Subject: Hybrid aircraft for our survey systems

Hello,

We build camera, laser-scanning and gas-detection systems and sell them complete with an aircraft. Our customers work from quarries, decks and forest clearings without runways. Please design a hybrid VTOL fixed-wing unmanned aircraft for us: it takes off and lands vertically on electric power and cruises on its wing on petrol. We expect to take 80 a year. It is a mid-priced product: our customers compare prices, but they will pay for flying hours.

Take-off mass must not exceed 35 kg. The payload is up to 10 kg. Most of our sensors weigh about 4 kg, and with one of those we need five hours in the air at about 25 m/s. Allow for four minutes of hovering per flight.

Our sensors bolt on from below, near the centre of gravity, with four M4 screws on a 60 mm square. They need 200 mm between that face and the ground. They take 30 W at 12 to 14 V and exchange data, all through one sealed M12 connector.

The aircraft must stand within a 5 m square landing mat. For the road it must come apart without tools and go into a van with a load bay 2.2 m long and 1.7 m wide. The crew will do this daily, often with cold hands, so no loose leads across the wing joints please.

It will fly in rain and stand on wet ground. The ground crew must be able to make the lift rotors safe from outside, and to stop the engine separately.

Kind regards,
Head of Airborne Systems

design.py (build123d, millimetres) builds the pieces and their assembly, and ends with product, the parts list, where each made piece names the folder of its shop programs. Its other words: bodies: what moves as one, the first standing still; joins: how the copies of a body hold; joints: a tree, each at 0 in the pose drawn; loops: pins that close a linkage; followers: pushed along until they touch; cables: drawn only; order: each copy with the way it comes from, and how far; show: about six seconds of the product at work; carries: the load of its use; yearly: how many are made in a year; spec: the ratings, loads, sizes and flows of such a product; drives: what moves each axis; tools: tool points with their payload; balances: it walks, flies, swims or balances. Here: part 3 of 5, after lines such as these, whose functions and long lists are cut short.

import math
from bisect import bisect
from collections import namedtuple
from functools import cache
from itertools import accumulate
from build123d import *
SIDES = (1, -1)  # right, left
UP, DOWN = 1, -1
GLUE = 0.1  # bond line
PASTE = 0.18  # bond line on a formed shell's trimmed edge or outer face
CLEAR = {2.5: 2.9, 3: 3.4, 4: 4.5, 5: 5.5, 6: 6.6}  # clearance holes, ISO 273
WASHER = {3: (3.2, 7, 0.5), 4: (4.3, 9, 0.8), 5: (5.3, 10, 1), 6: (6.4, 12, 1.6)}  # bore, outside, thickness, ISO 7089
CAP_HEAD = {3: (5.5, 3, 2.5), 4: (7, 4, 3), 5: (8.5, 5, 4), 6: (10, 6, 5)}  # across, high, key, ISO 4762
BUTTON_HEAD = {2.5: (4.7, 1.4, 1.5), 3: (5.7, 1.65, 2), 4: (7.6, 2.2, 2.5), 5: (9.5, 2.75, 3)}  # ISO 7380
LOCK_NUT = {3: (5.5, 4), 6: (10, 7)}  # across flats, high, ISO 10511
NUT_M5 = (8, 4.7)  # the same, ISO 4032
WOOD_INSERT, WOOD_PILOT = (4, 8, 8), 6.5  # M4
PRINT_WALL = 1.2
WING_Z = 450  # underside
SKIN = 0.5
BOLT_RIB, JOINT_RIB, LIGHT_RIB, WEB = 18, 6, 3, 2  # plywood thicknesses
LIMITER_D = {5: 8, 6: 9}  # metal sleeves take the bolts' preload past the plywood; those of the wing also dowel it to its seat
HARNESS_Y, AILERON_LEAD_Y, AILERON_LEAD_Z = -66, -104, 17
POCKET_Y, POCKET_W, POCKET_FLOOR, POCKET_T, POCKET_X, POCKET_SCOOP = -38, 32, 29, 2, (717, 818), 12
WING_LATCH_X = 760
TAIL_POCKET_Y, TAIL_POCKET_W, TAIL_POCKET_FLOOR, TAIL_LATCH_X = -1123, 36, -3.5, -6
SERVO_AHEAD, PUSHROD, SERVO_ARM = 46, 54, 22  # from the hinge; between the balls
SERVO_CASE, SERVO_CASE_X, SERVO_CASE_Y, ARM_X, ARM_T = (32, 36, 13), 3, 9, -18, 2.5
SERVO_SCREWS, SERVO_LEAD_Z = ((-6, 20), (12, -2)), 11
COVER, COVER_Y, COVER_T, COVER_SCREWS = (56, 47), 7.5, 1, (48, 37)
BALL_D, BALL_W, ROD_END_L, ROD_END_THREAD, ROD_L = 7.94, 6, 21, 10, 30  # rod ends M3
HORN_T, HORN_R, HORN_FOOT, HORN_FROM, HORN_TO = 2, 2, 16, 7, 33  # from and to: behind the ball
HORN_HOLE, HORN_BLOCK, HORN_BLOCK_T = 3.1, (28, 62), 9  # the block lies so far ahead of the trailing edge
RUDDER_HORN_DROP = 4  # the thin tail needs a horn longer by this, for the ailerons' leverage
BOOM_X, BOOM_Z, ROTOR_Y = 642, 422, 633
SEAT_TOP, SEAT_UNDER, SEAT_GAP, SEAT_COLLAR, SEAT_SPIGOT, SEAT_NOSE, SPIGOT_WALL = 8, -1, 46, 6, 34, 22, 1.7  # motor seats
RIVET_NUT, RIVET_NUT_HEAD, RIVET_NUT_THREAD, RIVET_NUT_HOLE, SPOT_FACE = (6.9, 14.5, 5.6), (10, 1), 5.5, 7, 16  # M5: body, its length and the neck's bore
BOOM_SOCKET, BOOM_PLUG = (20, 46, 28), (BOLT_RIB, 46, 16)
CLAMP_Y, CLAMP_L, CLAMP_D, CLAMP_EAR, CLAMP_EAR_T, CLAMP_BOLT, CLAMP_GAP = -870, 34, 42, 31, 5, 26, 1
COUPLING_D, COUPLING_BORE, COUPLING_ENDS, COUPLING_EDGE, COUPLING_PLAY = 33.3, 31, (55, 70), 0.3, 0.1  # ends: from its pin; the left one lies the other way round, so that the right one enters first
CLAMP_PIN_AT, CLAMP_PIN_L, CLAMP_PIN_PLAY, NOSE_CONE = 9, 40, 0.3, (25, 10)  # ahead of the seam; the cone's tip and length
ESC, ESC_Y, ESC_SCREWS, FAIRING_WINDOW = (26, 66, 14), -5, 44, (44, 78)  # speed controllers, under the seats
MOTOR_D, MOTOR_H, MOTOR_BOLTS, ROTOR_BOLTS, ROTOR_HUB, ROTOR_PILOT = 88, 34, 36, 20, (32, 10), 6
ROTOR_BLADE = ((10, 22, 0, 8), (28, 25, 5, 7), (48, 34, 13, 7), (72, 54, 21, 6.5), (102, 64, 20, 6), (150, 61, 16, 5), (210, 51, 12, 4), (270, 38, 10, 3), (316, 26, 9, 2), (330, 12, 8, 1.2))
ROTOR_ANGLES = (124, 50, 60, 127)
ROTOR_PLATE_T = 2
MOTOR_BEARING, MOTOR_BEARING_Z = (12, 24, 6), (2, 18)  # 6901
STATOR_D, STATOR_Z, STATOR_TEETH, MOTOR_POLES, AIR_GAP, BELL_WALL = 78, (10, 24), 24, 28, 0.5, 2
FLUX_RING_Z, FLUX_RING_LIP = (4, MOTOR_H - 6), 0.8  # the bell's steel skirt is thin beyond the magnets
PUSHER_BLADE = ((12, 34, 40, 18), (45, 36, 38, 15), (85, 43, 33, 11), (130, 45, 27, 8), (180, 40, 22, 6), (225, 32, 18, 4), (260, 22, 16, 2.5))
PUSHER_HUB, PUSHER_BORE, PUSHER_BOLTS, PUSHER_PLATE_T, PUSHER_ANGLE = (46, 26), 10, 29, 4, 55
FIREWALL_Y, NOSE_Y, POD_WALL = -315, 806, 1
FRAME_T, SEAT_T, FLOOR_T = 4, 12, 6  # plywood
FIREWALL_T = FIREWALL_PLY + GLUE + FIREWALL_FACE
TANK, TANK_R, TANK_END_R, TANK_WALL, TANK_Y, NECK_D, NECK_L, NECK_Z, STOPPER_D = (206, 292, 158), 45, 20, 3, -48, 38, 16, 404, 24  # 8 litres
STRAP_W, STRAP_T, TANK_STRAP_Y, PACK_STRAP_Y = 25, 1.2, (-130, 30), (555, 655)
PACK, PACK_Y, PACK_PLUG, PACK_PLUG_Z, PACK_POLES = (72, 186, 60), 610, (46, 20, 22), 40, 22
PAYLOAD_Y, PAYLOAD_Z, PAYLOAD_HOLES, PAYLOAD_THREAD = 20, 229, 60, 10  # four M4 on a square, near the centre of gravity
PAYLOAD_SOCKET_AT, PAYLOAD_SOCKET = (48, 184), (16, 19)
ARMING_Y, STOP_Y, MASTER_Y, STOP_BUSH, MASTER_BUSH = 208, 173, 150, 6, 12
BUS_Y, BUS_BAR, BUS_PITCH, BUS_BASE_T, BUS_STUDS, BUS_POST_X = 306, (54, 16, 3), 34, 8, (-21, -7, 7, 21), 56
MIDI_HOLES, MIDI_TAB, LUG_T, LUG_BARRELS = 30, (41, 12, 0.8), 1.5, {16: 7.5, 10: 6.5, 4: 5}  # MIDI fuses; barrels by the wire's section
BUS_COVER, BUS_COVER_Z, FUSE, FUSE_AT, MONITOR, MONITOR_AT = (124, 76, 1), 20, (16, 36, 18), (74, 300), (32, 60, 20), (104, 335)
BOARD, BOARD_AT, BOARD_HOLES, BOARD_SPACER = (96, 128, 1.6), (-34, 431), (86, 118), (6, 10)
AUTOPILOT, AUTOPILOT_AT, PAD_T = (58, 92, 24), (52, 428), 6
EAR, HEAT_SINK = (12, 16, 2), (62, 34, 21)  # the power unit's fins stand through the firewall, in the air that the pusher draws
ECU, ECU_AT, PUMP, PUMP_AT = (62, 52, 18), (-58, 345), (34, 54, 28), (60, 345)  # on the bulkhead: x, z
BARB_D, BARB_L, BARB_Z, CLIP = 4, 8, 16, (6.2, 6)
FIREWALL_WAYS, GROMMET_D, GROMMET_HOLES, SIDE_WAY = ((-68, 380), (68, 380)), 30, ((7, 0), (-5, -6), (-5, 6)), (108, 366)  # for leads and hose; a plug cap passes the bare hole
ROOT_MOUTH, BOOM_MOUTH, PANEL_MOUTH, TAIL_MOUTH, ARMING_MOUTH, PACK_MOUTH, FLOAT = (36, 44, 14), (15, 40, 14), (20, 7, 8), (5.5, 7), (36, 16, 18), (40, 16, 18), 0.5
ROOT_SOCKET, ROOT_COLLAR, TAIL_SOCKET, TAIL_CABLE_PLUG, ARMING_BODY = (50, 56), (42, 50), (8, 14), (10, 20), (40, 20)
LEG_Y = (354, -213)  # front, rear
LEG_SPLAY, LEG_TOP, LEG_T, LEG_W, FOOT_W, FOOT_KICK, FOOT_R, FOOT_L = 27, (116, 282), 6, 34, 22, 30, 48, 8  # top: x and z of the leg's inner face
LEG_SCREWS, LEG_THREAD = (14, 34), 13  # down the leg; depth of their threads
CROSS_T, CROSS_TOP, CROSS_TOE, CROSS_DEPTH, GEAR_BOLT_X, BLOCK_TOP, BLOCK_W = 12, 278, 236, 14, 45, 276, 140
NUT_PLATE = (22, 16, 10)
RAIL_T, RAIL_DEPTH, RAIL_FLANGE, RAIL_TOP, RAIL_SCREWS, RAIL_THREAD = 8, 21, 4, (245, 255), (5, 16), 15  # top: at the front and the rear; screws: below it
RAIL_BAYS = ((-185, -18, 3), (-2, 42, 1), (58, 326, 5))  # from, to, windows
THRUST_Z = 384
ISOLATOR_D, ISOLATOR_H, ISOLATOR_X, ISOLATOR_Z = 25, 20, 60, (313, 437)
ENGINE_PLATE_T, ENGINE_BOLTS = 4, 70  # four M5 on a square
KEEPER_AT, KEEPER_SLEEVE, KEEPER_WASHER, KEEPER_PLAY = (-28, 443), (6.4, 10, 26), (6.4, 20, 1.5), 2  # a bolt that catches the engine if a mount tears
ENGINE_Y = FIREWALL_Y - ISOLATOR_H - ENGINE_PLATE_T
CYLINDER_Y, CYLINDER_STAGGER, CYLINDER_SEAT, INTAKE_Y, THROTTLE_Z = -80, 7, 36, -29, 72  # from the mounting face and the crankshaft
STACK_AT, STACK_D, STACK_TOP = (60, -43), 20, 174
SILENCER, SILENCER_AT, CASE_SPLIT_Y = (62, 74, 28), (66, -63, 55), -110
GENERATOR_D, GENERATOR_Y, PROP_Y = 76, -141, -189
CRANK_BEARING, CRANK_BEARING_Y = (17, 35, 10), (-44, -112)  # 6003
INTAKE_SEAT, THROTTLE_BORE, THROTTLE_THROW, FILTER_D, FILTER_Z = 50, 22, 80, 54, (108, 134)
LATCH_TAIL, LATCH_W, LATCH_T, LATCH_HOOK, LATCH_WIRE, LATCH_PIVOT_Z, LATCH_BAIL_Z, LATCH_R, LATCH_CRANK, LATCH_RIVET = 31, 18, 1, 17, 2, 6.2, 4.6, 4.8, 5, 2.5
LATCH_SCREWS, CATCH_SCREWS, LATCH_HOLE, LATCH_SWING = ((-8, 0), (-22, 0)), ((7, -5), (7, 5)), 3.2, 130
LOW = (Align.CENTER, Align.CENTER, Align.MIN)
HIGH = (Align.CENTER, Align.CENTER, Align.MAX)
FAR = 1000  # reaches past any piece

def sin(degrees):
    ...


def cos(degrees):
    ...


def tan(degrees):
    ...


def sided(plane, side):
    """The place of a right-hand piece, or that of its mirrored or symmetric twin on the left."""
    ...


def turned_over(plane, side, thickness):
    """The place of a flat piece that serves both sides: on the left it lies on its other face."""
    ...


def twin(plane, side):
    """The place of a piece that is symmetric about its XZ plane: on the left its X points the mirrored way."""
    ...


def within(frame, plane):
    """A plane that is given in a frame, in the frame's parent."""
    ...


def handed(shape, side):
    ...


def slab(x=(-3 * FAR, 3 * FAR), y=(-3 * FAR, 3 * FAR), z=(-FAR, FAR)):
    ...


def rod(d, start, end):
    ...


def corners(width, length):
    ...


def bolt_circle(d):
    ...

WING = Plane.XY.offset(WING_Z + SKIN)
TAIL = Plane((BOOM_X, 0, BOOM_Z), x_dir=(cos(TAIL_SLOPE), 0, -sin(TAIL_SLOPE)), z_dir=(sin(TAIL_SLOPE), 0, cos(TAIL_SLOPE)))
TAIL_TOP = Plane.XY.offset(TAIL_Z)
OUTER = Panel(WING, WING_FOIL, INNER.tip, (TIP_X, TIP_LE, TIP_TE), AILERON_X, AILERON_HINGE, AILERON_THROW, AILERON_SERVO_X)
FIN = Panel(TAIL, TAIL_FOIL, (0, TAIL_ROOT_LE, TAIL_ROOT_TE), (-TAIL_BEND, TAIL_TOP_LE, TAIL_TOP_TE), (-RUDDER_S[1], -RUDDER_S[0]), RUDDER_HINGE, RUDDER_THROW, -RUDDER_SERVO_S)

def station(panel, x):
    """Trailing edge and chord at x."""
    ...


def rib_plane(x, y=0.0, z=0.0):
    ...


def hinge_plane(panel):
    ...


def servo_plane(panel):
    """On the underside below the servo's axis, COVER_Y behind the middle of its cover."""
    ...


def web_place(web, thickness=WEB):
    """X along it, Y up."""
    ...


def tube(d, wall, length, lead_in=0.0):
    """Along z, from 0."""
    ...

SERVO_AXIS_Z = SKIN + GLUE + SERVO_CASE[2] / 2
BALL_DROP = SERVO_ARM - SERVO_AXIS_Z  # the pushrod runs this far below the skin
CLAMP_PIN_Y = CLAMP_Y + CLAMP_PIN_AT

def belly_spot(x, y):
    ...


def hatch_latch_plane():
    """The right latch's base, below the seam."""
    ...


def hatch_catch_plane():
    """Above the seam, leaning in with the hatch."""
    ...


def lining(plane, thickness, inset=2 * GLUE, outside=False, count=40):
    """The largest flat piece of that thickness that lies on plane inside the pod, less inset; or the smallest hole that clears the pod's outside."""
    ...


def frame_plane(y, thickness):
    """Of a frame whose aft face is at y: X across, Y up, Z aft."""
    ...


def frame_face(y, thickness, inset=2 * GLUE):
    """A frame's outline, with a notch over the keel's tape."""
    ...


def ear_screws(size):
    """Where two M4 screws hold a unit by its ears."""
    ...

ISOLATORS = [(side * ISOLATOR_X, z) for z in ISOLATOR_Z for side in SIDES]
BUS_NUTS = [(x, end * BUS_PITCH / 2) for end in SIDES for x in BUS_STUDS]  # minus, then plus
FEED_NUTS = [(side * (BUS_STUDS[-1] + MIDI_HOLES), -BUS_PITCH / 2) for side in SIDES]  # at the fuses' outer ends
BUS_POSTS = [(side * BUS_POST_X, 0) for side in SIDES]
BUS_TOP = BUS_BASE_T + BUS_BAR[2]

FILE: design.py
def make_bus_base():
    long = 2 * BUS_POST_X + 8
    with BuildPart() as base:
        Box(long, BUS_PITCH + BUS_BAR[1] + 6, PRINT_WALL + 0.8, align=LOW)
        fillet(base.edges().filter_by(Axis.Z), 4)
        with Locations(*[(0, end * BUS_PITCH / 2) for end in SIDES]):
            Box(*BUS_BAR[:2], BUS_BASE_T, align=LOW)
        with Locations(*FEED_NUTS):
            Cylinder(7, BUS_TOP, align=LOW)
        for spots, top in ((BUS_NUTS, BUS_BASE_T), (FEED_NUTS, BUS_TOP)):
            with BuildSketch(Plane.XY.offset(top)):  # pockets that keep the nuts from turning
                with Locations(*spots):
                    RegularPolygon(NUT_M5[0] / 2 + GLUE, 6, major_radius=False)
            extrude(amount=-NUT_M5[1], mode=Mode.SUBTRACT)
        with BuildSketch():  # barrier between the poles, with the cover's posts
            Rectangle(2 * BUS_POST_X, PRINT_WALL)
            with Locations(*BUS_POSTS):
                Circle(3.5)
        extrude(amount=BUS_COVER_Z)
        with Locations(*BUS_NUTS, *FEED_NUTS):
            Hole(CLEAR[5] / 2)
        with Locations(*BUS_POSTS):
            Hole(2.3 / 2)
    return base.part


def make_bus_cover():
    with BuildPart() as cover:
        with BuildSketch():
            RectangleRounded(*BUS_COVER[:2], 4)
            with Locations(*BUS_POSTS):
                Circle(CLEAR[3] / 2, mode=Mode.SUBTRACT)
        extrude(amount=BUS_COVER[2])
    return cover.part


def make_bus_bar():
    with BuildPart() as bar:
        with BuildSketch():
            RectangleRounded(*BUS_BAR[:2], 2)
            with Locations(*[(x, 0) for x in BUS_STUDS]):
                Circle(CLEAR[5] / 2, mode=Mode.SUBTRACT)
        extrude(amount=BUS_BAR[2])
    return bar.part


def make_power_board():
    with BuildPart() as board:
        with BuildSketch():
            Rectangle(*BOARD[:2])
            with Locations(*corners(*BOARD_HOLES)):
                Circle(3.2 / 2, mode=Mode.SUBTRACT)
        extrude(amount=BOARD[2])
    return board.part


def make_damping_pad():
    with BuildPart() as pad:
        with BuildSketch():
            RectangleRounded(*AUTOPILOT[:2], 5)
            RectangleRounded(AUTOPILOT[0] - 24, AUTOPILOT[1] - 24, 5, mode=Mode.SUBTRACT)
        extrude(amount=PAD_T)
    return pad.part


def make_engine_plate():
    """X across, Y up from the floor."""
    middle = sum(ISOLATOR_Z) / 2
    rise = ISOLATOR_Z[1] - ISOLATOR_Z[0]
    slant = math.degrees(math.atan2(rise, 2 * ISOLATOR_X))
    with BuildPart() as plate:
        with BuildSketch():
            with Locations((0, middle)):
                for way in SIDES:
                    SlotCenterToCenter(math.hypot(rise, 2 * ISOLATOR_X), ISOLATOR_D, rotation=way * slant)
            with Locations((0, THRUST_Z)):
                RectangleRounded(ENGINE_BOLTS + 18, ENGINE_BOLTS + 18, 9)
                Circle(26, mode=Mode.SUBTRACT)
                with Locations(*corners(ENGINE_BOLTS, ENGINE_BOLTS)):
                    Circle(CLEAR[5] / 2, mode=Mode.SUBTRACT)
            with Locations(*ISOLATORS):
                Circle(CLEAR[6] / 2, mode=Mode.SUBTRACT)
            with Locations(KEEPER_AT):
                Circle(ISOLATOR_D / 2)
                Rectangle(ISOLATOR_D, KEEPER_AT[1] - THRUST_Z - ENGINE_BOLTS / 2 - 6, align=(Align.CENTER, Align.MAX))
                Circle(KEEPER_SLEEVE[1] / 2 + KEEPER_PLAY, mode=Mode.SUBTRACT)
        extrude(amount=ENGINE_PLATE_T)
    return plate.part


# Landing gear

def leg_plane(y):
    """The right leg's inner face: X down the leg, Z out."""
    return Plane((LEG_TOP[0], y, LEG_TOP[1]), x_dir=(sin(LEG_SPLAY), 0, -cos(LEG_SPLAY)), z_dir=(cos(LEG_SPLAY), 0, sin(LEG_SPLAY)))


FOOT_REACH = (FOOT_R + LEG_T) * (sin(LEG_SPLAY + FOOT_KICK) - sin(LEG_SPLAY)) + FOOT_L * cos(LEG_SPLAY + FOOT_KICK)  # height that the kick takes
LEG_L = (LEG_TOP[1] - FOOT_REACH) / cos(LEG_SPLAY)  # straight part
LEG_TAPER = 55  # full width so far down


def make_leg():
    with BuildPart() as leg:
        with BuildSketch():
            Polygon(*[(x, -w / 2) for x, w in ((0, LEG_W), (LEG_TAPER, LEG_W), (LEG_L, FOOT_W))], *[(x, w / 2) for x, w in ((LEG_L, FOOT_W), (LEG_TAPER, LEG_W), (0, LEG_W))], align=None)
            fillet(vertices().group_by(Axis.X)[0], 5)
            with Locations(*[(x, 0) for x in LEG_SCREWS]):
                Circle(CLEAR[5] / 2, mode=Mode.SUBTRACT)
        extrude(amount=LEG_T)
        pivot = Axis((LEG_L, 0, LEG_T + FOOT_R), (0, -1, 0))
        ankle = leg.faces().sort_by(Axis.X)[-1]
        revolve(ankle, pivot, FOOT_KICK)
        extrude(ankle.rotate(pivot, FOOT_KICK), amount=FOOT_L)
    return leg.part


def cross_under(y):
    return round(belly_spot(GEAR_BOLT_X, y).origin.Z - CROSS_DEPTH - 2)


RAIL_X, RAIL_Y = PAYLOAD_HOLES / 2, (LEG_Y[0] - CROSS_T / 2, LEG_Y[1] + CROSS_T / 2)
PAYLOAD_SCREW_Y = [PAYLOAD_Y + end * PAYLOAD_HOLES / 2 for end in SIDES]


def rail_screws(y):
    """Through a cross member, into the rails' ends: x and z."""
    return [(side * RAIL_X, RAIL_TOP[LEG_Y.index(y)] - below) for side in SIDES for below in RAIL_SCREWS]


def make_belly_rail():
    """Two of these brace the pairs of legs against each other, and the payload hangs from them. X along the aircraft's y, Y up from the floor."""
    front, rear = (Vector(y, z) for y, z in zip(RAIL_Y, RAIL_TOP))
    slope, down = (front - rear) / (front.X - rear.X), Vector(0, -RAIL_DEPTH)
    with BuildPart() as rail:
        with BuildSketch():
            Polygon(front, rear, rear + down, (PAYLOAD_SCREW_Y[1] - 10, PAYLOAD_Z), (PAYLOAD_SCREW_Y[0] + 10, PAYLOAD_Z), front + down, align=None)
            for start, end, count in RAIL_BAYS:
                pitch = (end - start + RAIL_FLANGE) / count
                with Locations(*[rear + down / 2 + slope * (start - rear.X + (k + 0.5) * pitch - RAIL_FLANGE / 2) for k in range(count)]):
                    SlotOverall(pitch - RAIL_FLANGE, RAIL_DEPTH - 2 * RAIL_FLANGE, rotation=math.degrees(math.atan(slope.Y)), mode=Mode.SUBTRACT)
        extrude(amount=RAIL_T)
        add([rod(4, start, Vector(start) + Vector(way) * deep) for start, way, deep in rail_threads()], mode=Mode.SUBTRACT)  # M4
    return rail.part


def rail_threads():
    """Mouth, direction and depth of each."""
    ends = [((y, top - below, RAIL_T / 2), (way, 0, 0), RAIL_THREAD) for y, top, way in zip(RAIL_Y, RAIL_TOP, (-1, 1)) for below in RAIL_SCREWS]
    return ends + [((y, PAYLOAD_Z, RAIL_T / 2), (0, 1, 0), PAYLOAD_THREAD) for y in PAYLOAD_SCREW_Y]


def make_cross_member(y):
    """Cradles the belly, carries a leg on each slanted end, and has an ear for each rail. X across, Y up from the floor."""
    edge = lambda z: (LEG_TOP[0] + (LEG_TOP[1] - z) * tan(LEG_SPLAY), z)
    under = cross_under(y)
    half = [(GEAR_BOLT_X + 14, under), (92, under + 12), (112, CROSS_TOE), edge(CROSS_TOE), edge(CROSS_TOP)]
    face = leg_plane(0)
    with BuildPart() as member:
        with BuildSketch() as outline:
            Polygon(*half, *[(-x, z) for x, z in half[::-1]], align=None)
            fillet([v for v in outline.vertices() if abs(v.X) < 115], 10)
            with Locations(*rail_screws(y)[1::2]):
                RectangleRounded(RAIL_T + 6, 2 * (RAIL_DEPTH - RAIL_SCREWS[1]) + 4, 3)
            with Locations(*rail_screws(y)):
                Circle(CLEAR[4] / 2, mode=Mode.SUBTRACT)
            add(lining(frame_plane(y - CROSS_T / 2, CROSS_T), CROSS_T, inset=-GLUE, outside=True), mode=Mode.SUBTRACT)
        extrude(amount=CROSS_T)
        add([rod(CLEAR[6], (side * GEAR_BOLT_X, 0, CROSS_T / 2), (side * GEAR_BOLT_X, CROSS_TOP, CROSS_T / 2)) for side in SIDES], mode=Mode.SUBTRACT)
        for at in LEG_SCREWS:  # M5
            mouth, floor = (face.from_local_coords((at, 0, depth)) for depth in (1, -LEG_THREAD))
            add([rod(5, (side * mouth.X, mouth.Z, CROSS_T / 2), (side * floor.X, floor.Z, CROSS_T / 2)) for side in SIDES], mode=Mode.SUBTRACT)
    return member.part


def make_leg_block(y):
    """Inside the belly, over a cross member."""
    with BuildPart() as block:
        with BuildSketch():
            add(frame_face(y - BOLT_RIB / 2, BOLT_RIB))
            with Locations((0, BLOCK_TOP)):
                Rectangle(BLOCK_W, 60, align=(Align.CENTER, Align.MAX), mode=Mode.INTERSECT)
        extrude(amount=BOLT_RIB)
        add([rod(CLEAR[6], (side * GEAR_BOLT_X, 0, BOLT_RIB / 2), (side * GEAR_BOLT_X, FAR, BOLT_RIB / 2)) for side in SIDES], mode=Mode.SUBTRACT)
    return block.part


def make_nut_plate():
    with BuildPart() as plate:
        with BuildSketch():
            RectangleRounded(*NUT_PLATE[:2], 4)
        extrude(amount=NUT_PLATE[2])
        Hole(6 / 2)  # M6
    return plate.part


# Standard parts

@cache
def make_cap_screw(d, length):
    across_head, high, key = CAP_HEAD[d]
    with BuildPart() as screw:
        Cylinder(across_head / 2, high, align=LOW)
        chamfer(screw.edges().sort_by(Axis.Z)[-1], d / 10)
        Cylinder(d / 2, length, align=HIGH)
        with BuildSketch(Plane.XY.offset(high)):
            RegularPolygon(key / 2, 6, major_radius=False)
        extrude(amount=-0.55 * high, mode=Mode.SUBTRACT)
    return screw.part


@cache
def make_button_screw(d, length):
    across_head, high, key = BUTTON_HEAD[d]
    with BuildPart() as screw:
        with BuildSketch(Plane.XZ):
            with BuildLine():
                Polyline((0.65 * key, high), (0, high), (0, -length), (d / 2, -length), (d / 2, 0), (across_head / 2, 0), (across_head / 2, 0.2 * high))
                RadiusArc((across_head / 2, 0.2 * high), (0.65 * key, high), -0.7 * across_head)
            make_face()
        revolve(axis=Axis.Z)
        with BuildSketch(Plane.XY.offset(high)):
            RegularPolygon(key / 2, 6, major_radius=False)
        extrude(amount=-0.6 * high, mode=Mode.SUBTRACT)
    return screw.part


def make_tapping_screw(d, length):
    with BuildPart() as screw:
        Cylinder(5.5 / 2, 2.4, align=LOW)
        fillet(screw.edges().sort_by(Axis.Z)[-1], 1)
        Cylinder(d / 2, length, align=HIGH)
        chamfer(screw.edges().sort_by(Axis.Z)[0], 1.1)
        with Locations((0, 0, 2.4)):
            for angle in (0, 90):
                Box(3, 0.7, 1.4, rotation=(0, 0, angle), align=HIGH, mode=Mode.SUBTRACT)
    return screw.part


def make_nut(d, flats, high, collar=0.0):
    with BuildPart() as nut:
        with BuildSketch():
            RegularPolygon(flats / 2, 6, major_radius=False)
        extrude(amount=high - collar)
        Cylinder(flats / 2 - 0.1, high, align=LOW)
        Hole(d / 2)
    return nut.part


def make_lock_nut(d):
    return make_nut(d, *LOCK_NUT[d], collar=LOCK_NUT[d][1] / 4)


def make_ring(bore, outside, high):
    """A washer or a spacer."""
    with BuildPart() as ring:
        Cylinder(outside / 2, high, align=LOW)
        Hole(bore / 2)
    return ring.part


def make_limiter(d, length):
    return tube(LIMITER_D[d], (LIMITER_D[d] - WASHER[d][0]) / 2, length, lead_in=0.4)


def make_rivet_nut():
    """Drawn before its neck folds"""
    outside, length, neck = RIVET_NUT
    with BuildPart() as nut:
        Cylinder(RIVET_NUT_HEAD[0] / 2, RIVET_NUT_HEAD[1], align=LOW)
        Cylinder(outside / 2, length, align=HIGH)
        Hole(5 / 2)  # M5
        with Locations((0, 0, RIVET_NUT_THREAD - length)):
            Cylinder(neck / 2, length, align=LOW, mode=Mode.SUBTRACT)
    return nut.part


def make_wood_insert():
    with BuildPart() as insert:
        Cylinder(WOOD_INSERT[1] / 2, WOOD_INSERT[2], align=HIGH)
        Hole(WOOD_INSERT[0] / 2)
        Box(2 * WOOD_INSERT[1], 1.2, 4, mode=Mode.SUBTRACT)
    return insert.part


def make_dowel(d, length):
    with BuildPart() as dowel:
        Cylinder(d / 2, length, align=LOW)
        chamfer(dowel.edges().filter_by(GeomType.CIRCLE), d / 10)
    return dowel.part


def make_threaded_rod(d, length):
    with BuildPart() as stud:
        Cylinder(d / 2, length, align=HIGH)
    return stud.part


def make_bearing_ring(size, outer):
    """The outer ring takes the balls and the shields with it."""
    bore, outside, wide = size
    shoulder = bore + 0.32 * (outside - bore)
    with BuildPart() as ring:
        if outer:
            add(make_ring(shoulder + 0.1, outside, wide))
            with Locations((0, 0, 0), (0, 0, wide)):
                Cylinder((outside - shoulder + bore) / 2, 0.6, mode=Mode.SUBTRACT)
        else:
            add(make_ring(bore, shoulder, wide))
    return ring.part


def make_hose_clip():
    """An ear clip as crimped, from the barb's tip down; the hose's end under it is drawn as part of it"""
    with BuildPart() as clip:
        Cylinder(CLIP[0] / 2, CLIP[1], align=HIGH)
        with Locations((CLIP[0] / 2, 0, 0)):
            Box(2.4, 2.4, CLIP[1], align=HIGH)
        Hole(BARB_D / 2)
    return clip.part


def make_rod_end_body():
    with BuildPart() as end:
        Cylinder(6, 4.5, rotation=(90, 0, 0))
        fillet(end.edges().filter_by(GeomType.CIRCLE), 0.7)
        with BuildSketch(Plane.XY.offset(-ROD_END_L)):
            RegularPolygon(3.5, 6, major_radius=False)
        extrude(amount=3)
        with Locations((0, 0, -ROD_END_L)):
            Cylinder(3.25, ROD_END_L - 5, align=LOW)
            Cylinder(3 / 2, ROD_END_THREAD, align=LOW, mode=Mode.SUBTRACT)  # M3
        Sphere(BALL_D / 2 + 0.03, mode=Mode.SUBTRACT)
    return end.part


def make_rod_end_ball():
    with BuildPart() as ball:
        Sphere(BALL_D / 2)
        Box(BALL_D + 1, BALL_W, BALL_D + 1, mode=Mode.INTERSECT)
        Cylinder(3 / 2, BALL_W, rotation=(90, 0, 0), mode=Mode.SUBTRACT)
    return ball.part


def make_isolator_plate():
    """It lies on z = 0, with its stud down."""
    with BuildPart() as plate:
        Cylinder(ISOLATOR_D / 2 - 0.3, 2, align=LOW)
        Cylinder(6 / 2, 18, align=HIGH)  # M6
    return plate.part


def make_isolator_rubber():
    with BuildPart() as rubber:
        with Locations((0, 0, 2)):
            Cylinder(ISOLATOR_D / 2, ISOLATOR_H - 4, align=LOW)
    return rubber.part


# Latches and levers

LEVER_W = LATCH_W - 2 * LATCH_WIRE - 2


def make_latch_base():
    wide, ear = LEVER_W - 2 * LATCH_T - 0.3, LATCH_R - LATCH_T - 0.3
    with BuildPart() as base:
        with BuildSketch(Plane.XZ):
            with Locations((0, LATCH_PIVOT_Z)):
                Circle(ear)
                Rectangle(2 * ear, LATCH_PIVOT_Z, align=(Align.CENTER, Align.MAX))
        extrude(amount=wide / 2, both=True)
        Box(3 * ear, wide - 2 * LATCH_T, 20, align=LOW, mode=Mode.SUBTRACT)
        with Locations((ear, 0, 0)):
            Box(LATCH_TAIL - 4 + ear, wide, LATCH_T, align=(Align.MAX, Align.CENTER, Align.MIN))
        with Locations(*LATCH_SCREWS):
            Hole(LATCH_HOLE / 2)
        with Locations((0, 0, LATCH_PIVOT_Z)):
            Cylinder(LATCH_RIVET / 2, LEVER_W + 1, rotation=(90, 0, 0))
    return base.part


def make_latch_lever():
    top = LATCH_PIVOT_Z + LATCH_R
    with BuildPart() as lever:
        with BuildSketch(Plane.XZ):
            with Locations((0, LATCH_PIVOT_Z)):
                Circle(LATCH_R)
            Polygon((0, top), (-0.72 * LATCH_TAIL, top), (-0.72 * LATCH_TAIL, top - 2), (-LATCH_CRANK - 2, LATCH_BAIL_Z - 2), (0, LATCH_PIVOT_Z - LATCH_R), align=None)
        extrude(amount=LEVER_W / 2, both=True)
        add([slab(y=(LATCH_T - LEVER_W / 2, LEVER_W / 2 - LATCH_T), **limit) for limit in (dict(z=(0, top - LATCH_T)), dict(x=(0, 20)))], mode=Mode.SUBTRACT)
        with BuildSketch(Plane.XZ):  # finger tab
            Polygon(*[(-share * LATCH_TAIL, top + z * LATCH_T) for share, z in ((0.7, 0), (0.85, 0), (1, 2), (1, 1), (0.85, -1), (0.7, -1))], align=None)
        extrude(amount=LEVER_W / 2, both=True)
        add([rod(d + 0.06, (x, -LATCH_W, z), (x, LATCH_W, z)) for d, x, z in ((LATCH_RIVET, 0, LATCH_PIVOT_Z), (LATCH_WIRE, -LATCH_CRANK, LATCH_BAIL_Z))], mode=Mode.SUBTRACT)
    return lever.part


def make_latch_bail():
    y, tip, hook = (LATCH_W - LATCH_WIRE) / 2, LEVER_W / 2 - LATCH_T, LATCH_HOOK + LATCH_WIRE / 2
    with BuildPart() as bail:
        with BuildLine():
            FilletPolyline(*[(*at, LATCH_BAIL_Z) for at in ((-LATCH_CRANK, -tip), (-LATCH_CRANK, -y), (hook, -y), (hook, y), (-LATCH_CRANK, y), (-LATCH_CRANK, tip))], radius=1.2)
        with BuildSketch(Plane.XZ.offset(tip)):
            with Locations((-LATCH_CRANK, LATCH_BAIL_Z)):
                Circle(LATCH_WIRE / 2)
        sweep()
    return bail.part


def make_catch_plate():
    curl = LATCH_BAIL_Z + 0.75 * LATCH_WIRE
    with BuildPart() as plate:
        with BuildSketch():
            RectangleRounded(11, LATCH_W, 1.5, align=(Align.MIN, Align.CENTER))
            with Locations(*CATCH_SCREWS):
                Circle(LATCH_HOLE / 2, mode=Mode.SUBTRACT)
        extrude(amount=LATCH_T)
        with BuildSketch(Plane.XZ):
            with Locations((LATCH_WIRE, curl)):
                Circle(LATCH_WIRE + LATCH_T)
                Circle(LATCH_WIRE, mode=Mode.SUBTRACT)
                Rectangle(5, 5, align=(Align.MAX, Align.MIN), mode=Mode.INTERSECT)
            Rectangle(LATCH_T, curl, align=(Align.MAX, Align.MIN))
        extrude(amount=4.75, both=True)
    return plate.part


CAM_R, CAM_W, CAM_STUD, CAM_SEAT = 5, 8, 12, 1.5
CAM_THROW, CAM_PAST = 1, 8  # the head's eccentricity; shut, it stands so many degrees past centre
CAM_PIVOT = CAM_SEAT + CAM_R + CAM_THROW * cos(CAM_PAST)


def make_cam_stud():
    """The quick release's washer lies on z = 0, its stud points down."""
    with BuildPart() as stud:
        Cylinder(4.5, CAM_SEAT, align=LOW)
        Cylinder(4 / 2, CAM_STUD, align=HIGH)  # M4
        Cylinder(1.7, CAM_PIVOT, align=LOW)
        with Locations((0, 0, CAM_PIVOT)):
            Cylinder(2.5, CAM_W, rotation=(0, 90, 0))
    return stud.part


def make_cam_lever():
    """Shut, with the handle to -y."""
    with BuildPart() as lever:
        with BuildSketch(Plane.YZ):
            Polygon((0, CAM_SEAT + 2 * CAM_R - 0.5), (-14, 9), (-32, 3), (-46, 2.5), (-46, -0.5), (-31, -1), (-13, 4), (0, 4), align=None)
            with Locations((CAM_THROW * sin(CAM_PAST), CAM_SEAT + CAM_R)):
                Circle(CAM_R)
            with Locations((0, CAM_PIVOT)):
                Circle(2.55, mode=Mode.SUBTRACT)
        extrude(amount=CAM_W / 2, both=True)
        add(slab((-1.8, 1.8), (-1.8, 2 * CAM_R), (0, CAM_PIVOT + 1.8)), mode=Mode.SUBTRACT)
    return lever.part


# Lift motor, on the seat's top at z = 0

BEARING_TUBE_D, BEARING_TUBE_TOP = 30, MOTOR_BEARING_Z[1] + MOTOR_BEARING[2]
YOKE_D, FOOT_H = 52, 7


def make_motor_base():
    with BuildPart() as base:
        Cylinder(24, FOOT_H, align=LOW)
        Cylinder(BEARING_TUBE_D / 2, BEARING_TUBE_TOP, align=LOW)
        with BuildSketch():  # guard ring
            Circle(MOTOR_D / 2 - 1)
            Circle(MOTOR_D / 2 - 5, mode=Mode.SUBTRACT)
            with PolarLocations(30, 6):
                Rectangle(20, 5)
        extrude(amount=3)
        Cylinder(MOTOR_BEARING[1] / 2 - 1.5, BEARING_TUBE_TOP, align=LOW, mode=Mode.SUBTRACT)
        Cylinder(MOTOR_BEARING[1] / 2, MOTOR_BEARING_Z[0] + MOTOR_BEARING[2], align=LOW, mode=Mode.SUBTRACT)
        with Locations((0, 0, BEARING_TUBE_TOP)):
            Hole(MOTOR_BEARING[1] / 2, MOTOR_BEARING[2])
        with Locations(*bolt_circle(MOTOR_BOLTS)):
            Cylinder(4 / 2, FOOT_H, align=LOW, mode=Mode.SUBTRACT)  # M4
    return base.part


def stator_teeth():
    with BuildSketch() as teeth:
        with PolarLocations((STATOR_D + YOKE_D) / 4, STATOR_TEETH):
            Rectangle((STATOR_D - YOKE_D) / 2 + 2, 4)
        Circle(STATOR_D / 2, mode=Mode.INTERSECT)
    return teeth.sketch


def make_motor_stator():
    with BuildPart() as stator:
        with BuildSketch(Plane.XY.offset(STATOR_Z[0])):
            Circle(YOKE_D / 2)
            add(stator_teeth())
            Circle(BEARING_TUBE_D / 2, mode=Mode.SUBTRACT)
        extrude(amount=STATOR_Z[1] - STATOR_Z[0])
    return stator.part

def make_motor_winding():
    with BuildPart() as winding:
        with BuildSketch(Plane.XZ):
            with Locations(((STATOR_D + YOKE_D - 2) / 4, sum(STATOR_Z) / 2)):
                RectangleRounded((STATOR_D - YOKE_D) / 2 - 2, STATOR_Z[1] - STATOR_Z[0] + 6, 2.5)
        revolve(axis=Axis.Z)
        with BuildSketch(Plane.XY.offset(STATOR_Z[0])):
            add(stator_teeth())
        extrude(amount=STATOR_Z[1] - STATOR_Z[0], mode=Mode.SUBTRACT)
    return winding.part


def make_motor_magnets():
    with BuildPart() as magnets:
        with BuildSketch(Plane.XY.offset(STATOR_Z[0])):
            Circle(MOTOR_D / 2 - BELL_WALL)
            Circle(STATOR_D / 2 + AIR_GAP, mode=Mode.SUBTRACT)
            with PolarLocations(STATOR_D / 2, MOTOR_POLES):
                Rectangle(5, 1.5, mode=Mode.SUBTRACT)
        extrude(amount=STATOR_Z[1] - STATOR_Z[0])
    return magnets.part


def make_motor_flux_ring():
    """The bell's steel skirt, which leads the flux from magnet to magnet."""
    with BuildPart() as ring:
        for (low, high), wall in ((FLUX_RING_Z, FLUX_RING_LIP), (STATOR_Z, BELL_WALL)):
            with BuildSketch(Plane.XY.offset(low)):
                Circle(MOTOR_D / 2)
                Circle(MOTOR_D / 2 - wall, mode=Mode.SUBTRACT)
            extrude(amount=high - low)
    return ring.part


def make_motor_bell():
    """With its shaft, the collar under the lower bearing and the propeller's pilot."""
    r, shaft, hub = MOTOR_D / 2, MOTOR_BEARING[0] / 2, ROTOR_HUB[0] / 2
    low, high = MOTOR_BEARING_Z[0], BEARING_TUBE_TOP
    spigot, rim = r - FLUX_RING_LIP, FLUX_RING_Z[1]
    pilot = MOTOR_H + ROTOR_HUB[1] + ROTOR_PLATE_T
    with BuildPart() as bell:
        with BuildSketch(Plane.XZ):
            Polygon((0, 0.6), (7.5, 0.6), (7.5, low), (shaft, low), (shaft, high), (7.5, high), (7.5, high + 1), (hub, high + 1), (hub + 3, MOTOR_H - 5), (r - BELL_WALL, rim), (r - BELL_WALL, STATOR_Z[1]),
                    (spigot, STATOR_Z[1]), (spigot, rim), (r, rim), (r - 2.5, MOTOR_H - 3.5), (hub + 2, MOTOR_H - 2), (hub, MOTOR_H), (ROTOR_PILOT / 2 - 0.03, MOTOR_H), (ROTOR_PILOT / 2 - 0.03, pilot - 0.5), (ROTOR_PILOT / 2 - 0.5, pilot), (0, pilot), align=None)
        revolve(axis=Axis.Z)
        with BuildSketch(Plane.XY.offset(high)):
            with PolarLocations(r - 13.5, 6):
                Trapezoid(29, 16, 62, rotation=90)
            fillet(vertices(), 3)
            with Locations(*bolt_circle(ROTOR_BOLTS)):
                Circle(3 / 2)  # M3
        extrude(amount=MOTOR_H - high, mode=Mode.SUBTRACT)
    return bell.part


# Propellers, with the hub's seat on z = 0 and the blades along x

BLADE_TOP = ((0, 0), (0.08, 0.36), (0.32, 0.55), (0.64, 0.42), (1, 0))  # shares of chord and thickness
BLADE_UNDER = ((0, 0), (0.08, -0.3), (0.32, -0.42), (0.64, -0.26), (1, 0))


def blade(rows, height, lead, level):
    """Turns anticlockwise about z and pulls toward +z. The leading edge lies at most lead ahead of the blade's axis; level lifts each chord's middle to the hub's."""
    def cut(r, chord, angle, thickness):
        nose = min(lead, 0.45 * chord)
        sides = [Edge.make_spline([Vector(nose - u * chord, v * thickness) for u, v in side]) for side in (BLADE_TOP, BLADE_UNDER)]
        return rib_plane(r, 0, height + level * (chord / 2 - nose) * sin(angle)) * Wire(sides).rotate(Axis.Z, angle)

    return Solid.make_loft([cut(*row) for row in rows])


def propeller(rows, hub, bore, bolts, hole, lead, level=False):
    one = blade(rows, hub[1] / 2, lead, level)
    with BuildPart() as prop:
        Cylinder(hub[0] / 2, hub[1], align=LOW)
        add([one, one.rotate(Axis.Z, 180)])
        add([rod(hub[0] + 4, (0, 0, z), (0, 0, z + way * 10)) for z, way in ((0, -1), (hub[1], 1))], mode=Mode.SUBTRACT)
        Hole(bore / 2)
        with Locations(*bolt_circle(bolts)):
            Hole(hole / 2)
    return prop.part


def make_lift_rotor(hand):
    rotor = propeller(ROTOR_BLADE, ROTOR_HUB, ROTOR_PILOT, ROTOR_BOLTS, 3.2, lead=12, level=True)
    return rotor if hand > 0 else rotor.mirror(Plane.XZ)


def make_pusher():
    return propeller(PUSHER_BLADE, PUSHER_HUB, PUSHER_BORE, PUSHER_BOLTS, 4.2, lead=18)


# Engine, about the crankshaft on its mounting face

def along_crank(*outline):
    """A solid of revolution from (radius, y)."""
    with BuildPart() as turned:
        with BuildSketch():
            Polygon(*outline, align=None)
        revolve(axis=Axis.Y)
    return turned.part


@cache
def crankcase():
    front, rear = CRANK_BEARING_Y
    seat, wide = CRANK_BEARING[1] / 2, CRANK_BEARING[2]
    with BuildPart() as case:
        add(along_crank((0, 0), (35, 0), (35, CASE_SPLIT_Y - 4), (29, -118), (29, -123), (26, -125), (24, GENERATOR_Y + 1), (14, GENERATOR_Y + 1), (14, GENERATOR_Y - 22), (0, GENERATOR_Y - 22)))
        with BuildSketch(Plane.XZ):
            for way in SIDES:
                SlotCenterToCenter(ENGINE_BOLTS / cos(45), 14, rotation=way * 45)
            with Locations(*corners(ENGINE_BOLTS, ENGINE_BOLTS)):
                Circle(5 / 2, mode=Mode.SUBTRACT)  # M5
        extrude(amount=10)
        for side in SIDES:
            with BuildSketch(Plane.YZ):
                with Locations((CYLINDER_Y + side * CYLINDER_STAGGER, 0)):
                    RectangleRounded(46, 56, 8)
            extrude(amount=side * CYLINDER_SEAT)
        with BuildSketch():
            with Locations((0, INTAKE_Y)):
                RectangleRounded(44, 36, 8)
        extrude(amount=INTAKE_SEAT)
        with BuildSketch():  # reed box
            with Locations((0, CYLINDER_Y)):
                RectangleRounded(46, 56, 8)
        extrude(amount=-62)
        add(along_crank((0, -6), (28, -6), (28, front + 4), (seat - 3, front + 4), (seat - 3, front), (seat, front), (seat, front - wide), (28, front - wide), (28, rear + 6), (seat, rear + 6), (seat, rear - wide),
                        (CRANK_BEARING[0] / 2 + 1, rear - wide), (CRANK_BEARING[0] / 2 + 1, PROP_Y), (0, PROP_Y)), mode=Mode.SUBTRACT)
        add(rod(THROTTLE_BORE, (0, INTAKE_Y + 2, 0), (0, INTAKE_Y + 2, INTAKE_SEAT)), mode=Mode.SUBTRACT)
    return case.part


def make_crankcase():
    return crankcase() & slab(y=(CASE_SPLIT_Y, 0))


def make_crankcase_nose():
    return crankcase() & slab(y=(PROP_Y, CASE_SPLIT_Y))


def make_crankshaft():
    front, rear = CRANK_BEARING_Y
    r, wide = CRANK_BEARING[0] / 2, CRANK_BEARING[2]
    nose = PROP_Y - PUSHER_HUB[1] - PUSHER_PLATE_T - 2
    with BuildPart() as shaft:
        add(along_crank((0, front), (r, front), (r, front - wide), (11, front - wide), (11, -58), (24, -58), (24, -66), (0, -66)))
        add(along_crank((0, -94), (24, -94), (24, -102), (11, -102), (11, rear), (r, rear), (r, PROP_Y), (PUSHER_BORE / 2 - 0.03, PROP_Y), (PUSHER_BORE / 2 - 0.03, nose + 1), (PUSHER_BORE / 2 - 1, nose), (0, nose)))
        add(rod(48, (0, CYLINDER_Y + 2, 0), (0, CYLINDER_Y - 2, 0)))
        add([rod(12, (side * 15, CYLINDER_Y, 0), (side * 15, CYLINDER_Y + side * 16, 0)) for side in SIDES])
    return shaft.part


def make_cylinder():
    """The right one, along x from its seat."""
    with BuildPart() as cylinder:
        with BuildSketch(Plane.YZ):
            RectangleRounded(46, 56, 8)
        extrude(amount=6)
        add(rod(45, (0, 0, 0), (68, 0, 0)))
        for k in range(9):
            with BuildSketch(Plane.YZ.offset(14 + 6 * k)):
                RectangleRounded(min(62 + 3 * k, 74), min(64 + 3 * k, 76), 18)
            extrude(amount=2)
        with BuildSketch(Plane.YZ.offset(64)):  # fins of the head
            with GridLocations(0, 8, 1, 8):
                Rectangle(70, 2.4)
            RectangleRounded(68, 70, 22, mode=Mode.INTERSECT)
            Circle(13, mode=Mode.SUBTRACT)
        extrude(amount=12)
        with Locations((30, 0, 0)):  # exhaust port
            Box(22, 30, 40, align=LOW)
        add(rod(38, (0, 0, 0), (60, 0, 0)), mode=Mode.SUBTRACT)
    return cylinder.part


def make_plug_cap():
    """On the right cylinder, with its lead's outlet down."""
    with BuildPart() as cap:
        add(rod(19, (68, 0, 0), (96, 0, 0)))
        fillet(cap.edges().sort_by(Axis.X)[-1], 4)
        add(rod(12, (87, 0, 0), (87, 0, -24)))
    return cap.part


def silencer_can(wall):
    with BuildPart() as can:
        with Locations(SILENCER_AT):
            Box(*[size - 2 * wall for size in SILENCER])
        fillet(can.edges(), 9 - wall)
        with Locations((*STACK_AT, SILENCER_AT[2])):
            Cone(STACK_D / 2 + 3 - wall, STACK_D / 2 - wall, 50, align=LOW)
            Cylinder(STACK_D / 2 - wall, STACK_TOP - SILENCER_AT[2], align=LOW)
    return can.part


def make_silencer(side):
    with BuildPart() as silencer:
        add(silencer_can(0))
        with Locations((CYLINDER_SEAT + 30, CYLINDER_Y + side * CYLINDER_STAGGER, 40)):
            Box(22, 22, 6, align=LOW)
        add(silencer_can(1), mode=Mode.SUBTRACT)
    return handed(silencer.part, side)


INJECTOR_BARB = (0, 40, -28)  # its tip


def make_throttle_body():
    """About the spindle. The injector points forward over the engine plate, which shades its hose from the silencers."""
    with BuildPart() as throttle:
        with Locations((0, 0, INTAKE_SEAT - THROTTLE_Z)):
            Cylinder(16, FILTER_Z[0] - INTAKE_SEAT, align=LOW)
        add([rod(12, (0, 18, 0), (0, -19, 0)), rod(11, (0, 0, -14), (0, INJECTOR_BARB[1] + 5, -14)), rod(BARB_D, (*INJECTOR_BARB[:2], -14), INJECTOR_BARB)])
        Cylinder(THROTTLE_BORE / 2, 100, mode=Mode.SUBTRACT)
        add(rod(4.06, (0, 16, 0), (0, -19, 0)), mode=Mode.SUBTRACT)
    return throttle.part


def make_throttle_servo():
    with BuildPart() as servo:
        with Locations((0, -19, 4)):
            Box(15, 28, 32, align=(Align.CENTER, Align.MAX, Align.CENTER))
        fillet(servo.edges().filter_by(Axis.Y), 2)
        add(rod(4.06, (0, 0, 0), (0, -27, 0)), mode=Mode.SUBTRACT)
    return servo.part


def make_butterfly():
    with BuildPart() as butterfly:
        add(rod(4, (0, 15.9, 0), (0, -26.9, 0)))
        Cylinder(THROTTLE_BORE / 2 - 0.15, 1)
    return butterfly.part


def make_air_filter():
    with BuildPart() as element:
        add(make_ring(THROTTLE_BORE, FILTER_D - 2, FILTER_Z[1] - FILTER_Z[0]))
        fillet(element.edges().filter_by(GeomType.CIRCLE).group_by(Axis.Z)[0].sort_by(SortBy.RADIUS)[-1], 6)
    return element.part


def make_filter_cap():
    with BuildPart() as cap:
        Cylinder(FILTER_D / 2, 7, align=LOW)
        fillet(cap.edges().sort_by(Axis.Z)[-1], 5)
        with Locations((0, 0, 7)):
            Hole(15, 1.5)
            Cylinder(4, 3)
    return cap.part


def make_generator_stator():
    with BuildPart() as stator:
        with BuildSketch(Plane.XZ.offset(-GENERATOR_Y + 4)):
            Circle(20)
            with PolarLocations(25, 18):
                Rectangle(14, 5)
            Circle(GENERATOR_D / 2 - 6.5, mode=Mode.INTERSECT)
            Circle(14, mode=Mode.SUBTRACT)
        extrude(amount=18)
    return stator.part


def make_generator_drum():
    """The magnet drum is also the propeller's driver."""
    r, shaft = GENERATOR_D / 2, CRANK_BEARING[0] / 2
    with BuildPart() as drum:
        add(along_crank((r - 6, GENERATOR_Y), (r, GENERATOR_Y), (r, GENERATOR_Y - 28), (r - 3, GENERATOR_Y - 31), (25, GENERATOR_Y - 35), (25, PROP_Y), (shaft, PROP_Y), (shaft, GENERATOR_Y - 26), (r - 6, GENERATOR_Y - 26)))
        add([rod(4, (x, PROP_Y, z), (x, PROP_Y + 13, z)) for x, z in bolt_circle(PUSHER_BOLTS)], mode=Mode.SUBTRACT)  # M4
    return drum.part


# Servo, in the frame of its cover

def make_servo_case():
    with BuildPart() as case:
        with Locations((SERVO_CASE_X, SERVO_CASE_Y, SERVO_AXIS_Z)):
            Box(*SERVO_CASE)
        fillet(case.edges().filter_by(Axis.X), 2)
        add(rod(6.06, (ARM_X, 0, SERVO_AXIS_Z), (-5, 0, SERVO_AXIS_Z)), mode=Mode.SUBTRACT)
        add([rod(2.5, (x, y, 0), (x, y, 6)) for x, y in SERVO_SCREWS], mode=Mode.SUBTRACT)  # M2.5
    return case.part


def make_servo_arm():
    with BuildPart() as arm:
        with BuildSketch(Plane.YZ.offset(ARM_X)):
            with Locations((0, SERVO_AXIS_Z)):
                Circle(4.5)
            with Locations((0, SERVO_AXIS_Z - SERVO_ARM / 2)):
                SlotCenterToCenter(SERVO_ARM, 7, rotation=90)
            with Locations((0, -BALL_DROP)):
                Circle(3 / 2, mode=Mode.SUBTRACT)  # M3
        extrude(amount=ARM_T)
        add(rod(6, (ARM_X, 0, SERVO_AXIS_Z), (-5.05, 0, SERVO_AXIS_Z)))
    return arm.part


# Electrical and fuel units

def make_unit(size, screws=(), r=3):
    """A case that stands on z = 0, with holes for M3 screws through it."""
    with BuildPart() as unit:
        with BuildSketch():
            RectangleRounded(*size[:2], r)
        extrude(amount=size[2])
        chamfer(unit.edges().group_by(Axis.Z)[-1], 1)
        if screws:
            with Locations(*screws):
                Hole(CLEAR[3] / 2)
    return unit.part


def make_eared_unit(size, fins=False):
    with BuildPart() as unit:
        add(make_unit(size))
        with BuildSketch():
            RectangleRounded(size[0] + 2 * EAR[0], EAR[1], 4)
            with Locations(*ear_screws(size)):
                Circle(CLEAR[4] / 2, mode=Mode.SUBTRACT)
        extrude(amount=EAR[2])
        if fins:
            with GridLocations((HEAT_SINK[0] - 2) / 10, 0, 11, 1):
                Box(2, *HEAT_SINK[1:], align=HIGH)
    return unit.part


PUMP_BARBS = [(0, end * (PUMP[1] / 2 + BARB_L), BARB_Z) for end in SIDES]  # tips: inlet, outlet


def make_fuel_pump():
    with BuildPart() as pump:
        add(make_unit(PUMP, r=6))
        add(rod(BARB_D, *PUMP_BARBS))
    return pump.part


def make_socket(size, mouth):
    """Its face lies on z = 0, its body below; round if the size has two numbers."""
    with BuildPart() as socket:
        for (*outline, deep), mode in ((size, Mode.ADD), (mouth, Mode.SUBTRACT)):
            if len(outline) == 1:
                Cylinder(outline[0] / 2, deep, align=HIGH, mode=mode)
            else:
                Box(*outline, deep, align=HIGH, mode=mode)
    return socket.part


def make_plug(size, mouth, lift=0.0, play=0.05):
    """Its body stands on z = lift and its nose, with a lead-in, reaches into the socket's mouth."""
    *nose, deep = mouth
    with BuildPart() as plug:
        with Locations((0, 0, lift)):
            if len(nose) == 1:
                Cylinder(nose[0] / 2 - play, lift + deep - 0.5, align=HIGH)
            else:
                Box(nose[0] - 2 * play, nose[1] - 2 * play, lift + deep - 0.5, align=HIGH)
            chamfer(plug.faces().sort_by(Axis.Z)[0].edges(), 0.75 + play)
            if len(size) == 2:
                Cylinder(size[0] / 2, size[1], align=LOW)
            else:
                Box(*size, align=LOW)
    return plug.part


def make_root_plug():
    """A shroud round the pins, whose collar sits in the skin's window."""
    with BuildPart() as plug:
        with Locations((0, 0, -SKIN)):
            Box(*ROOT_SOCKET, 22, align=HIGH)
        with BuildSketch():
            RectangleRounded(*ROOT_COLLAR, 3)
        extrude(amount=-SKIN)
        Box(*ROOT_MOUTH, align=HIGH, mode=Mode.SUBTRACT)
    return plug.part


def make_boom_plug():
    with BuildPart() as plug:
        with BuildSketch(Plane.XY.offset(SKIN)):
            SlotOverall(BOOM_MOUTH[1] - 2 * FLOAT, BOOM_MOUTH[0] - 2 * FLOAT, rotation=90)
        extrude(amount=-BOOM_MOUTH[2])
        chamfer(plug.faces().sort_by(Axis.Z)[0].edges(), 0.75 + FLOAT)
        with Locations((0, 0, SKIN)):
            Box(*BOOM_PLUG, align=LOW)
        fillet(plug.edges().filter_by(Axis.X).group_by(Axis.Z)[-1], 4)
    return plug.part


def make_boom_socket():
    with BuildPart() as socket:
        with BuildSketch():
            SlotOverall(BOOM_SOCKET[1], BOOM_SOCKET[0], rotation=90)
        extrude(amount=-BOOM_SOCKET[2])
        with BuildSketch():
            SlotOverall(BOOM_MOUTH[1], BOOM_MOUTH[0], rotation=90)
        extrude(amount=-BOOM_MOUTH[2], mode=Mode.SUBTRACT)
    return socket.part


def make_lift_battery():
    """With its socket in the aft end."""
    with BuildPart() as pack:
        add(make_unit(PACK, r=5))
        with Locations(Plane((0, -PACK[1] / 2, PACK_PLUG_Z), x_dir=(1, 0, 0), z_dir=(0, -1, 0))):
            Box(*PACK_MOUTH, align=HIGH, mode=Mode.SUBTRACT)
    return pack.part


TOGGLES = {STOP_BUSH: ((13, 8, 10), 15, 8, 16), MASTER_BUSH: ((28, 15, 17), 27, 11, 26)}  # body; how far terminals, bush and lever reach


def make_toggle_switch(bush):
    """The panel's back lies on z = 0."""
    size, terminals, high, lever = TOGGLES[bush]
    with BuildPart() as switch:
        Box(*size, align=HIGH)
        Box(size[0] - 3, 0.8, terminals, align=HIGH)
        Cylinder(bush / 2, high, align=LOW)  # pitch 0.75
        add(rod(0.44 * bush, (0, 0, high / 2), (0.24 * bush, 0, lever)))
    return switch.part


def make_arming_plug():
    """The wire that bridges its poles is the loop to pull it by."""
    high, r = 12, 12
    with BuildPart() as plug:
        add(make_plug((*ARMING_BODY, high), ARMING_MOUTH))
        with BuildLine(Plane.XZ):
            Line((r, high), (r, high + 10))
            CenterArc((0, high + 10), r, 0, 180)
            Line((-r, high + 10), (-r, high))
        with BuildSketch(Plane((r, 0, high))):
            Circle(3)
        sweep()
    return plug.part


def make_midi_fuse():
    with BuildPart() as fuse:
        with BuildSketch():
            RectangleRounded(*MIDI_TAB[:2], 2)
            with Locations(*[(side * MIDI_HOLES / 2, 0) for side in SIDES]):
                Circle(WASHER[5][0] / 2, mode=Mode.SUBTRACT)
        extrude(amount=MIDI_TAB[2])
        with Locations((0, 0, -2.5)):
            Box(15, MIDI_TAB[1], 8, align=LOW)
    return fuse.part


def make_payload_socket():
    """Its flange lies on z = 0."""
    with BuildPart() as socket:
        add(make_fitting((PAYLOAD_SOCKET[0], -PAYLOAD_SOCKET[1], 0), (20, 0, 4)))
        with Locations((0, 0, 4)):
            Hole(12 / 2, 9)  # M12 x 1
            Cylinder(8.4 / 2, 9, align=HIGH)
    return socket.part


def make_lug(section):
    """A tubular cable lug, with its barrel to +y."""
    barrel = LUG_BARRELS[section]
    with BuildPart() as lug:
        with BuildSketch():
            with Locations((0, 4)):
                SlotOverall(19, 11, rotation=90)
            Circle(5.3 / 2, mode=Mode.SUBTRACT)
        extrude(amount=LUG_T)
        add(rod(barrel, (0, 9, barrel / 2 + 0.25), (0, 20, barrel / 2 + 0.25)))
    return lug.part


def make_strap(*outline):
    """Round a convex outline (x, z), in the XZ plane."""
    with BuildPart() as strap:
        with BuildSketch(Plane.XZ):
            inside = Polygon(*outline, align=None)
            offset(inside, STRAP_T)
            add(inside, mode=Mode.SUBTRACT)
        extrude(amount=STRAP_W / 2, both=True)
    return strap.part


def make_box_strap(wide, high, tray):
    return make_strap((-wide / 2, -tray), (wide / 2, -tray), (wide / 2, high), (-wide / 2, high))


def make_tank_strap():
    """About the tank's middle; it also takes in the floor."""
    with BuildPart() as strap:
        with BuildSketch(Plane.XZ):
            for grow, mode in ((STRAP_T, Mode.ADD), (0, Mode.SUBTRACT)):
                with Locations((0, -FLOOR_T / 2)):
                    RectangleRounded(TANK[0] + 2 * grow, TANK[2] + FLOOR_T + 2 * grow, TANK_R + grow, mode=mode)
        extrude(amount=STRAP_W / 2, both=True)
    return strap.part


STOPPER_TUBES, TUBE_OUT, TUBE_IN, VENT_RISE, VENT_L = ((6, -3), (-6, -3), (0, 6)), 12, 20, 35, 48  # feed, vent, filler


def make_stopper():
    """Its plate lies on z = 0. The screw swells the bung, which is drawn as it would stand without the neck; the vent's tube rises to the top of the tank."""
    x, y = STOPPER_TUBES[1]
    with BuildPart() as stopper:
        Cylinder(STOPPER_D / 2 + 3, 2, align=LOW)
        Cylinder(2.5, 4, align=LOW)
        Cylinder(STOPPER_D / 2 + 0.8, 12, align=HIGH)
        for d, mode in ((BARB_D, Mode.ADD), (3, Mode.SUBTRACT)):
            add([rod(d, (*at, -TUBE_IN), (*at, TUBE_OUT)) for at in STOPPER_TUBES[::2]], mode=mode)
            with BuildLine():
                FilletPolyline((x, y, TUBE_OUT), (x, y, -TUBE_IN), (x, y + VENT_L * sin(VENT_RISE), -TUBE_IN - VENT_L * cos(VENT_RISE)), radius=12)
            with BuildSketch(Plane((x, y, TUBE_OUT))):
                Circle(d / 2)
            sweep(mode=mode)
    return stopper.part


def make_grommet():
    """Through the firewall, with its flange on z = 0 and its barb behind the wood; drawn at its free size. Each hole is slit to the rim, so that a finished lead is laid in from the side."""
    r = GROMMET_D / 2
    with BuildPart() as grommet:
        with BuildSketch(Plane.XZ):
            Polygon((0, 2), (r + 3, 2), (r + 3, 0), (r + 0.9, 0), (r + 0.9, -FIREWALL_T), (r + 2, -FIREWALL_T), (r - 1, -FIREWALL_T - 3), (0, -FIREWALL_T - 3), align=None)
        revolve(axis=Axis.Z)
        for x, y in GROMMET_HOLES:
            with Locations(Location((x, y), math.degrees(math.atan2(y, x)))):
                Hole(5 / 2)
                Box(GROMMET_D, GLUE, 4 * FIREWALL_T, align=(Align.MIN, Align.CENTER, Align.CENTER), mode=Mode.SUBTRACT)
    return grommet.part


def make_fitting(*steps, bore=0):
    """Round, from (diameter, from z, to z)."""
    with BuildPart() as fitting:
        add([rod(d, (0, 0, z0), (0, 0, z1)) for d, z0, z1 in steps])
        if bore:
            Hole(bore / 2)
    return fitting.part


def make_pitot():
    """Its mast stands along z and its probe points along x."""
    with BuildPart() as pitot:
        with BuildLine():
            FilletPolyline((0, 0, 0), (0, 0, 30), (120, 0, 30), radius=12)
        with BuildSketch():
            Circle(3)
        sweep()
        add([rod(14, (0, 0, 0), (0, 0, 2)), rod(8, (0, 0, 0), (0, 0, -8))])
        add(rod(2, (100, 0, 30), (121, 0, 30)), mode=Mode.SUBTRACT)
    return pitot.part


# Places. Pairs run right, left; motors front right, front left, rear right, rear left; servos ailerons, then ruddervators.

EAST, FORE, HIGHER = Vector(1, 0, 0), Vector(0, 1, 0), Vector(0, 0, 1)
WORLD = Plane.XY


def on(frame, at=(0, 0, 0), z=HIGHER, x=None):
    """A place in a frame, with its Z along z."""
    z = Vector(z)
    return within(frame, Plane(at, x_dir=x or (FORE if abs(z.X) > 0.9 else EAST), z_dir=z))


def pair(plane):
    return [sided(plane, side) for side in SIDES]


def twins(plane):
    return [twin(plane, side) for side in SIDES]


def flat_pair(plane, thickness):
    return [turned_over(plane, side, thickness) for side in SIDES]


def wing_ribs(x, thickness):
    return flat_pair(within(WING, rib_plane(x)), thickness)


def web_pair(web, thickness=WEB):
    return flat_pair(within(web[0][0].frame, web_place(web, thickness)), thickness)


def raised(places, by):
    return [place.offset(by) for place in places]


WINGS, TAILS = pair(WING), pair(TAIL)
SURFACES = [(panel, side) for panel in (OUTER, FIN) for side in SIDES]
HINGES = [sided(within(panel.frame, hinge_plane(panel)), side) for panel, side in SURFACES]
SERVOS = [sided(within(panel.frame, servo_plane(panel)), side) for panel, side in SURFACES]
BALL_X = ARM_X - WASHER[3][2] - BALL_W / 2
PUSHRODS = [Vector(0, -math.sqrt(PUSHROD ** 2 - drop ** 2), -drop) for drop in (0, 0, RUDDER_HORN_DROP, RUDDER_HORN_DROP)]  # from ball to ball, in a servo's frame
BALLS = [on(servo, run * far + (BALL_X, 0, -BALL_DROP), z=run * way, x=EAST.cross(run * way)) for servo, run in zip(SERVOS, PUSHRODS) for far, way in ((0, -1), (1, 1))]  # at the servo, at the horn
BALL_SEATS = [on(servo, run * far + (ARM_X, 0, -BALL_DROP), z=-EAST) for servo, run in zip(SERVOS, PUSHRODS) for far in (0, 1)]
HORNS = [on(servo, (ARM_X, run.Y, -PASTE), z=-HIGHER, x=-EAST) for servo, run in zip(SERVOS, PUSHRODS)]
COVER_Z = SKIN + GLUE - COVER_T


def horn_block_place(k):
    """On the trailing edge, in line with the middle of the horn's foot."""
    panel, side = SURFACES[k]
    frame = sided(panel.frame, side)
    x = frame.to_local_coords(SERVOS[k].from_local_coords((ARM_X + HORN_FOOT / 2, -PUSHROD - (HORN_FROM + HORN_TO) / 2, 0))).X
    return within(frame, rib_plane(x - HORN_BLOCK_T / 2, station(panel, side * x)[0]))


BOOMS = [on(WORLD, (side * BOOM_X, 0, BOOM_Z)) for side in SIDES]
SEATS = [on(boom, (0, end * ROTOR_Y, 0), x=(end, 0, 0)) for end in SIDES for boom in BOOMS]
MOTORS = raised(SEATS, SEAT_TOP)
BELLS = [on(WORLD, motor.origin, x=(cos(angle), sin(angle), 0)) for motor, angle in zip(MOTORS, ROTOR_ANGLES)]
ESCS = [on(seat, (0, ESC_Y, SEAT_UNDER), z=-HIGHER) for seat in SEATS]
CAMS = [on(boom, (-side * way * CLAMP_BOLT, CLAMP_Y, way * (CLAMP_EAR_T + CLAMP_GAP / 2)), z=(0, 0, way), x=(way, 0, 0)) for side, boom in zip(SIDES, BOOMS) for way in (UP, DOWN)]
COUPLINGS = [on(boom, (0, CLAMP_PIN_Y, 0), x=(side, 0, 0)) for side, boom in zip(SIDES, BOOMS)]
COUPLING_NOSES = [on(boom, (0, CLAMP_PIN_Y - reach, 0), z=-FORE) for boom, reach in zip(BOOMS, COUPLING_ENDS[::-1])]
TAIL_COUPLERS = raised(COUPLING_NOSES, NOSE_CONE[1])
ROOT_COUPLER, BOOM_COUPLERS = on(WORLD, (0, HARNESS_Y, WING_Z), z=-HIGHER), pair(on(WORLD, (BOOM_X, HARNESS_Y, WING_Z)))

# Each bail is bowed at fitting until its lever shuts with a snap, which takes up the pockets' tolerance; it is drawn straight
LATCHES = [*twins(on(WING, (WING_LATCH_X, POCKET_Y, POCKET_FLOOR), x=-EAST)), on(TAIL_TOP, (TAIL_LATCH_X, TAIL_POCKET_Y, TAIL_POCKET_FLOOR)), *twins(hatch_latch_plane())]
CATCHES = [*[on(latch, (LATCH_HOOK, 0, 0)) for latch in LATCHES[:3]], *twins(hatch_catch_plane())]
LATCH_SPOTS = [[on(place, at) for place, screws in ((latch, LATCH_SCREWS), (catch, CATCH_SCREWS)) for at in screws] for latch, catch in zip(LATCHES, CATCHES)]
INSERTS, HATCH_SCREWS = sum(LATCH_SPOTS[:3], []), sum(LATCH_SPOTS[3:], [])
HATCH_WASHERS = [on(spot, (0, 0, -POD_WALL - sag), z=-HIGHER) for spot, sag in zip(HATCH_SCREWS, (0.3, 0.3, 0.2, 0.2) * 2)]  # the pod curves away under a flat base


def bail_place(latch, catch):
    pivot = Vector(-LATCH_CRANK, 0, LATCH_BAIL_Z)
    reach = latch.to_local_coords(catch.from_local_coords((LATCH_WIRE / 2, 0, LATCH_BAIL_Z))) - pivot
    return on(on(latch, pivot, z=(-reach.Z, 0, reach.X), x=(reach.X, 0, reach.Z)), -pivot)


ENGINE = on(WORLD, (0, ENGINE_Y, THRUST_Z))
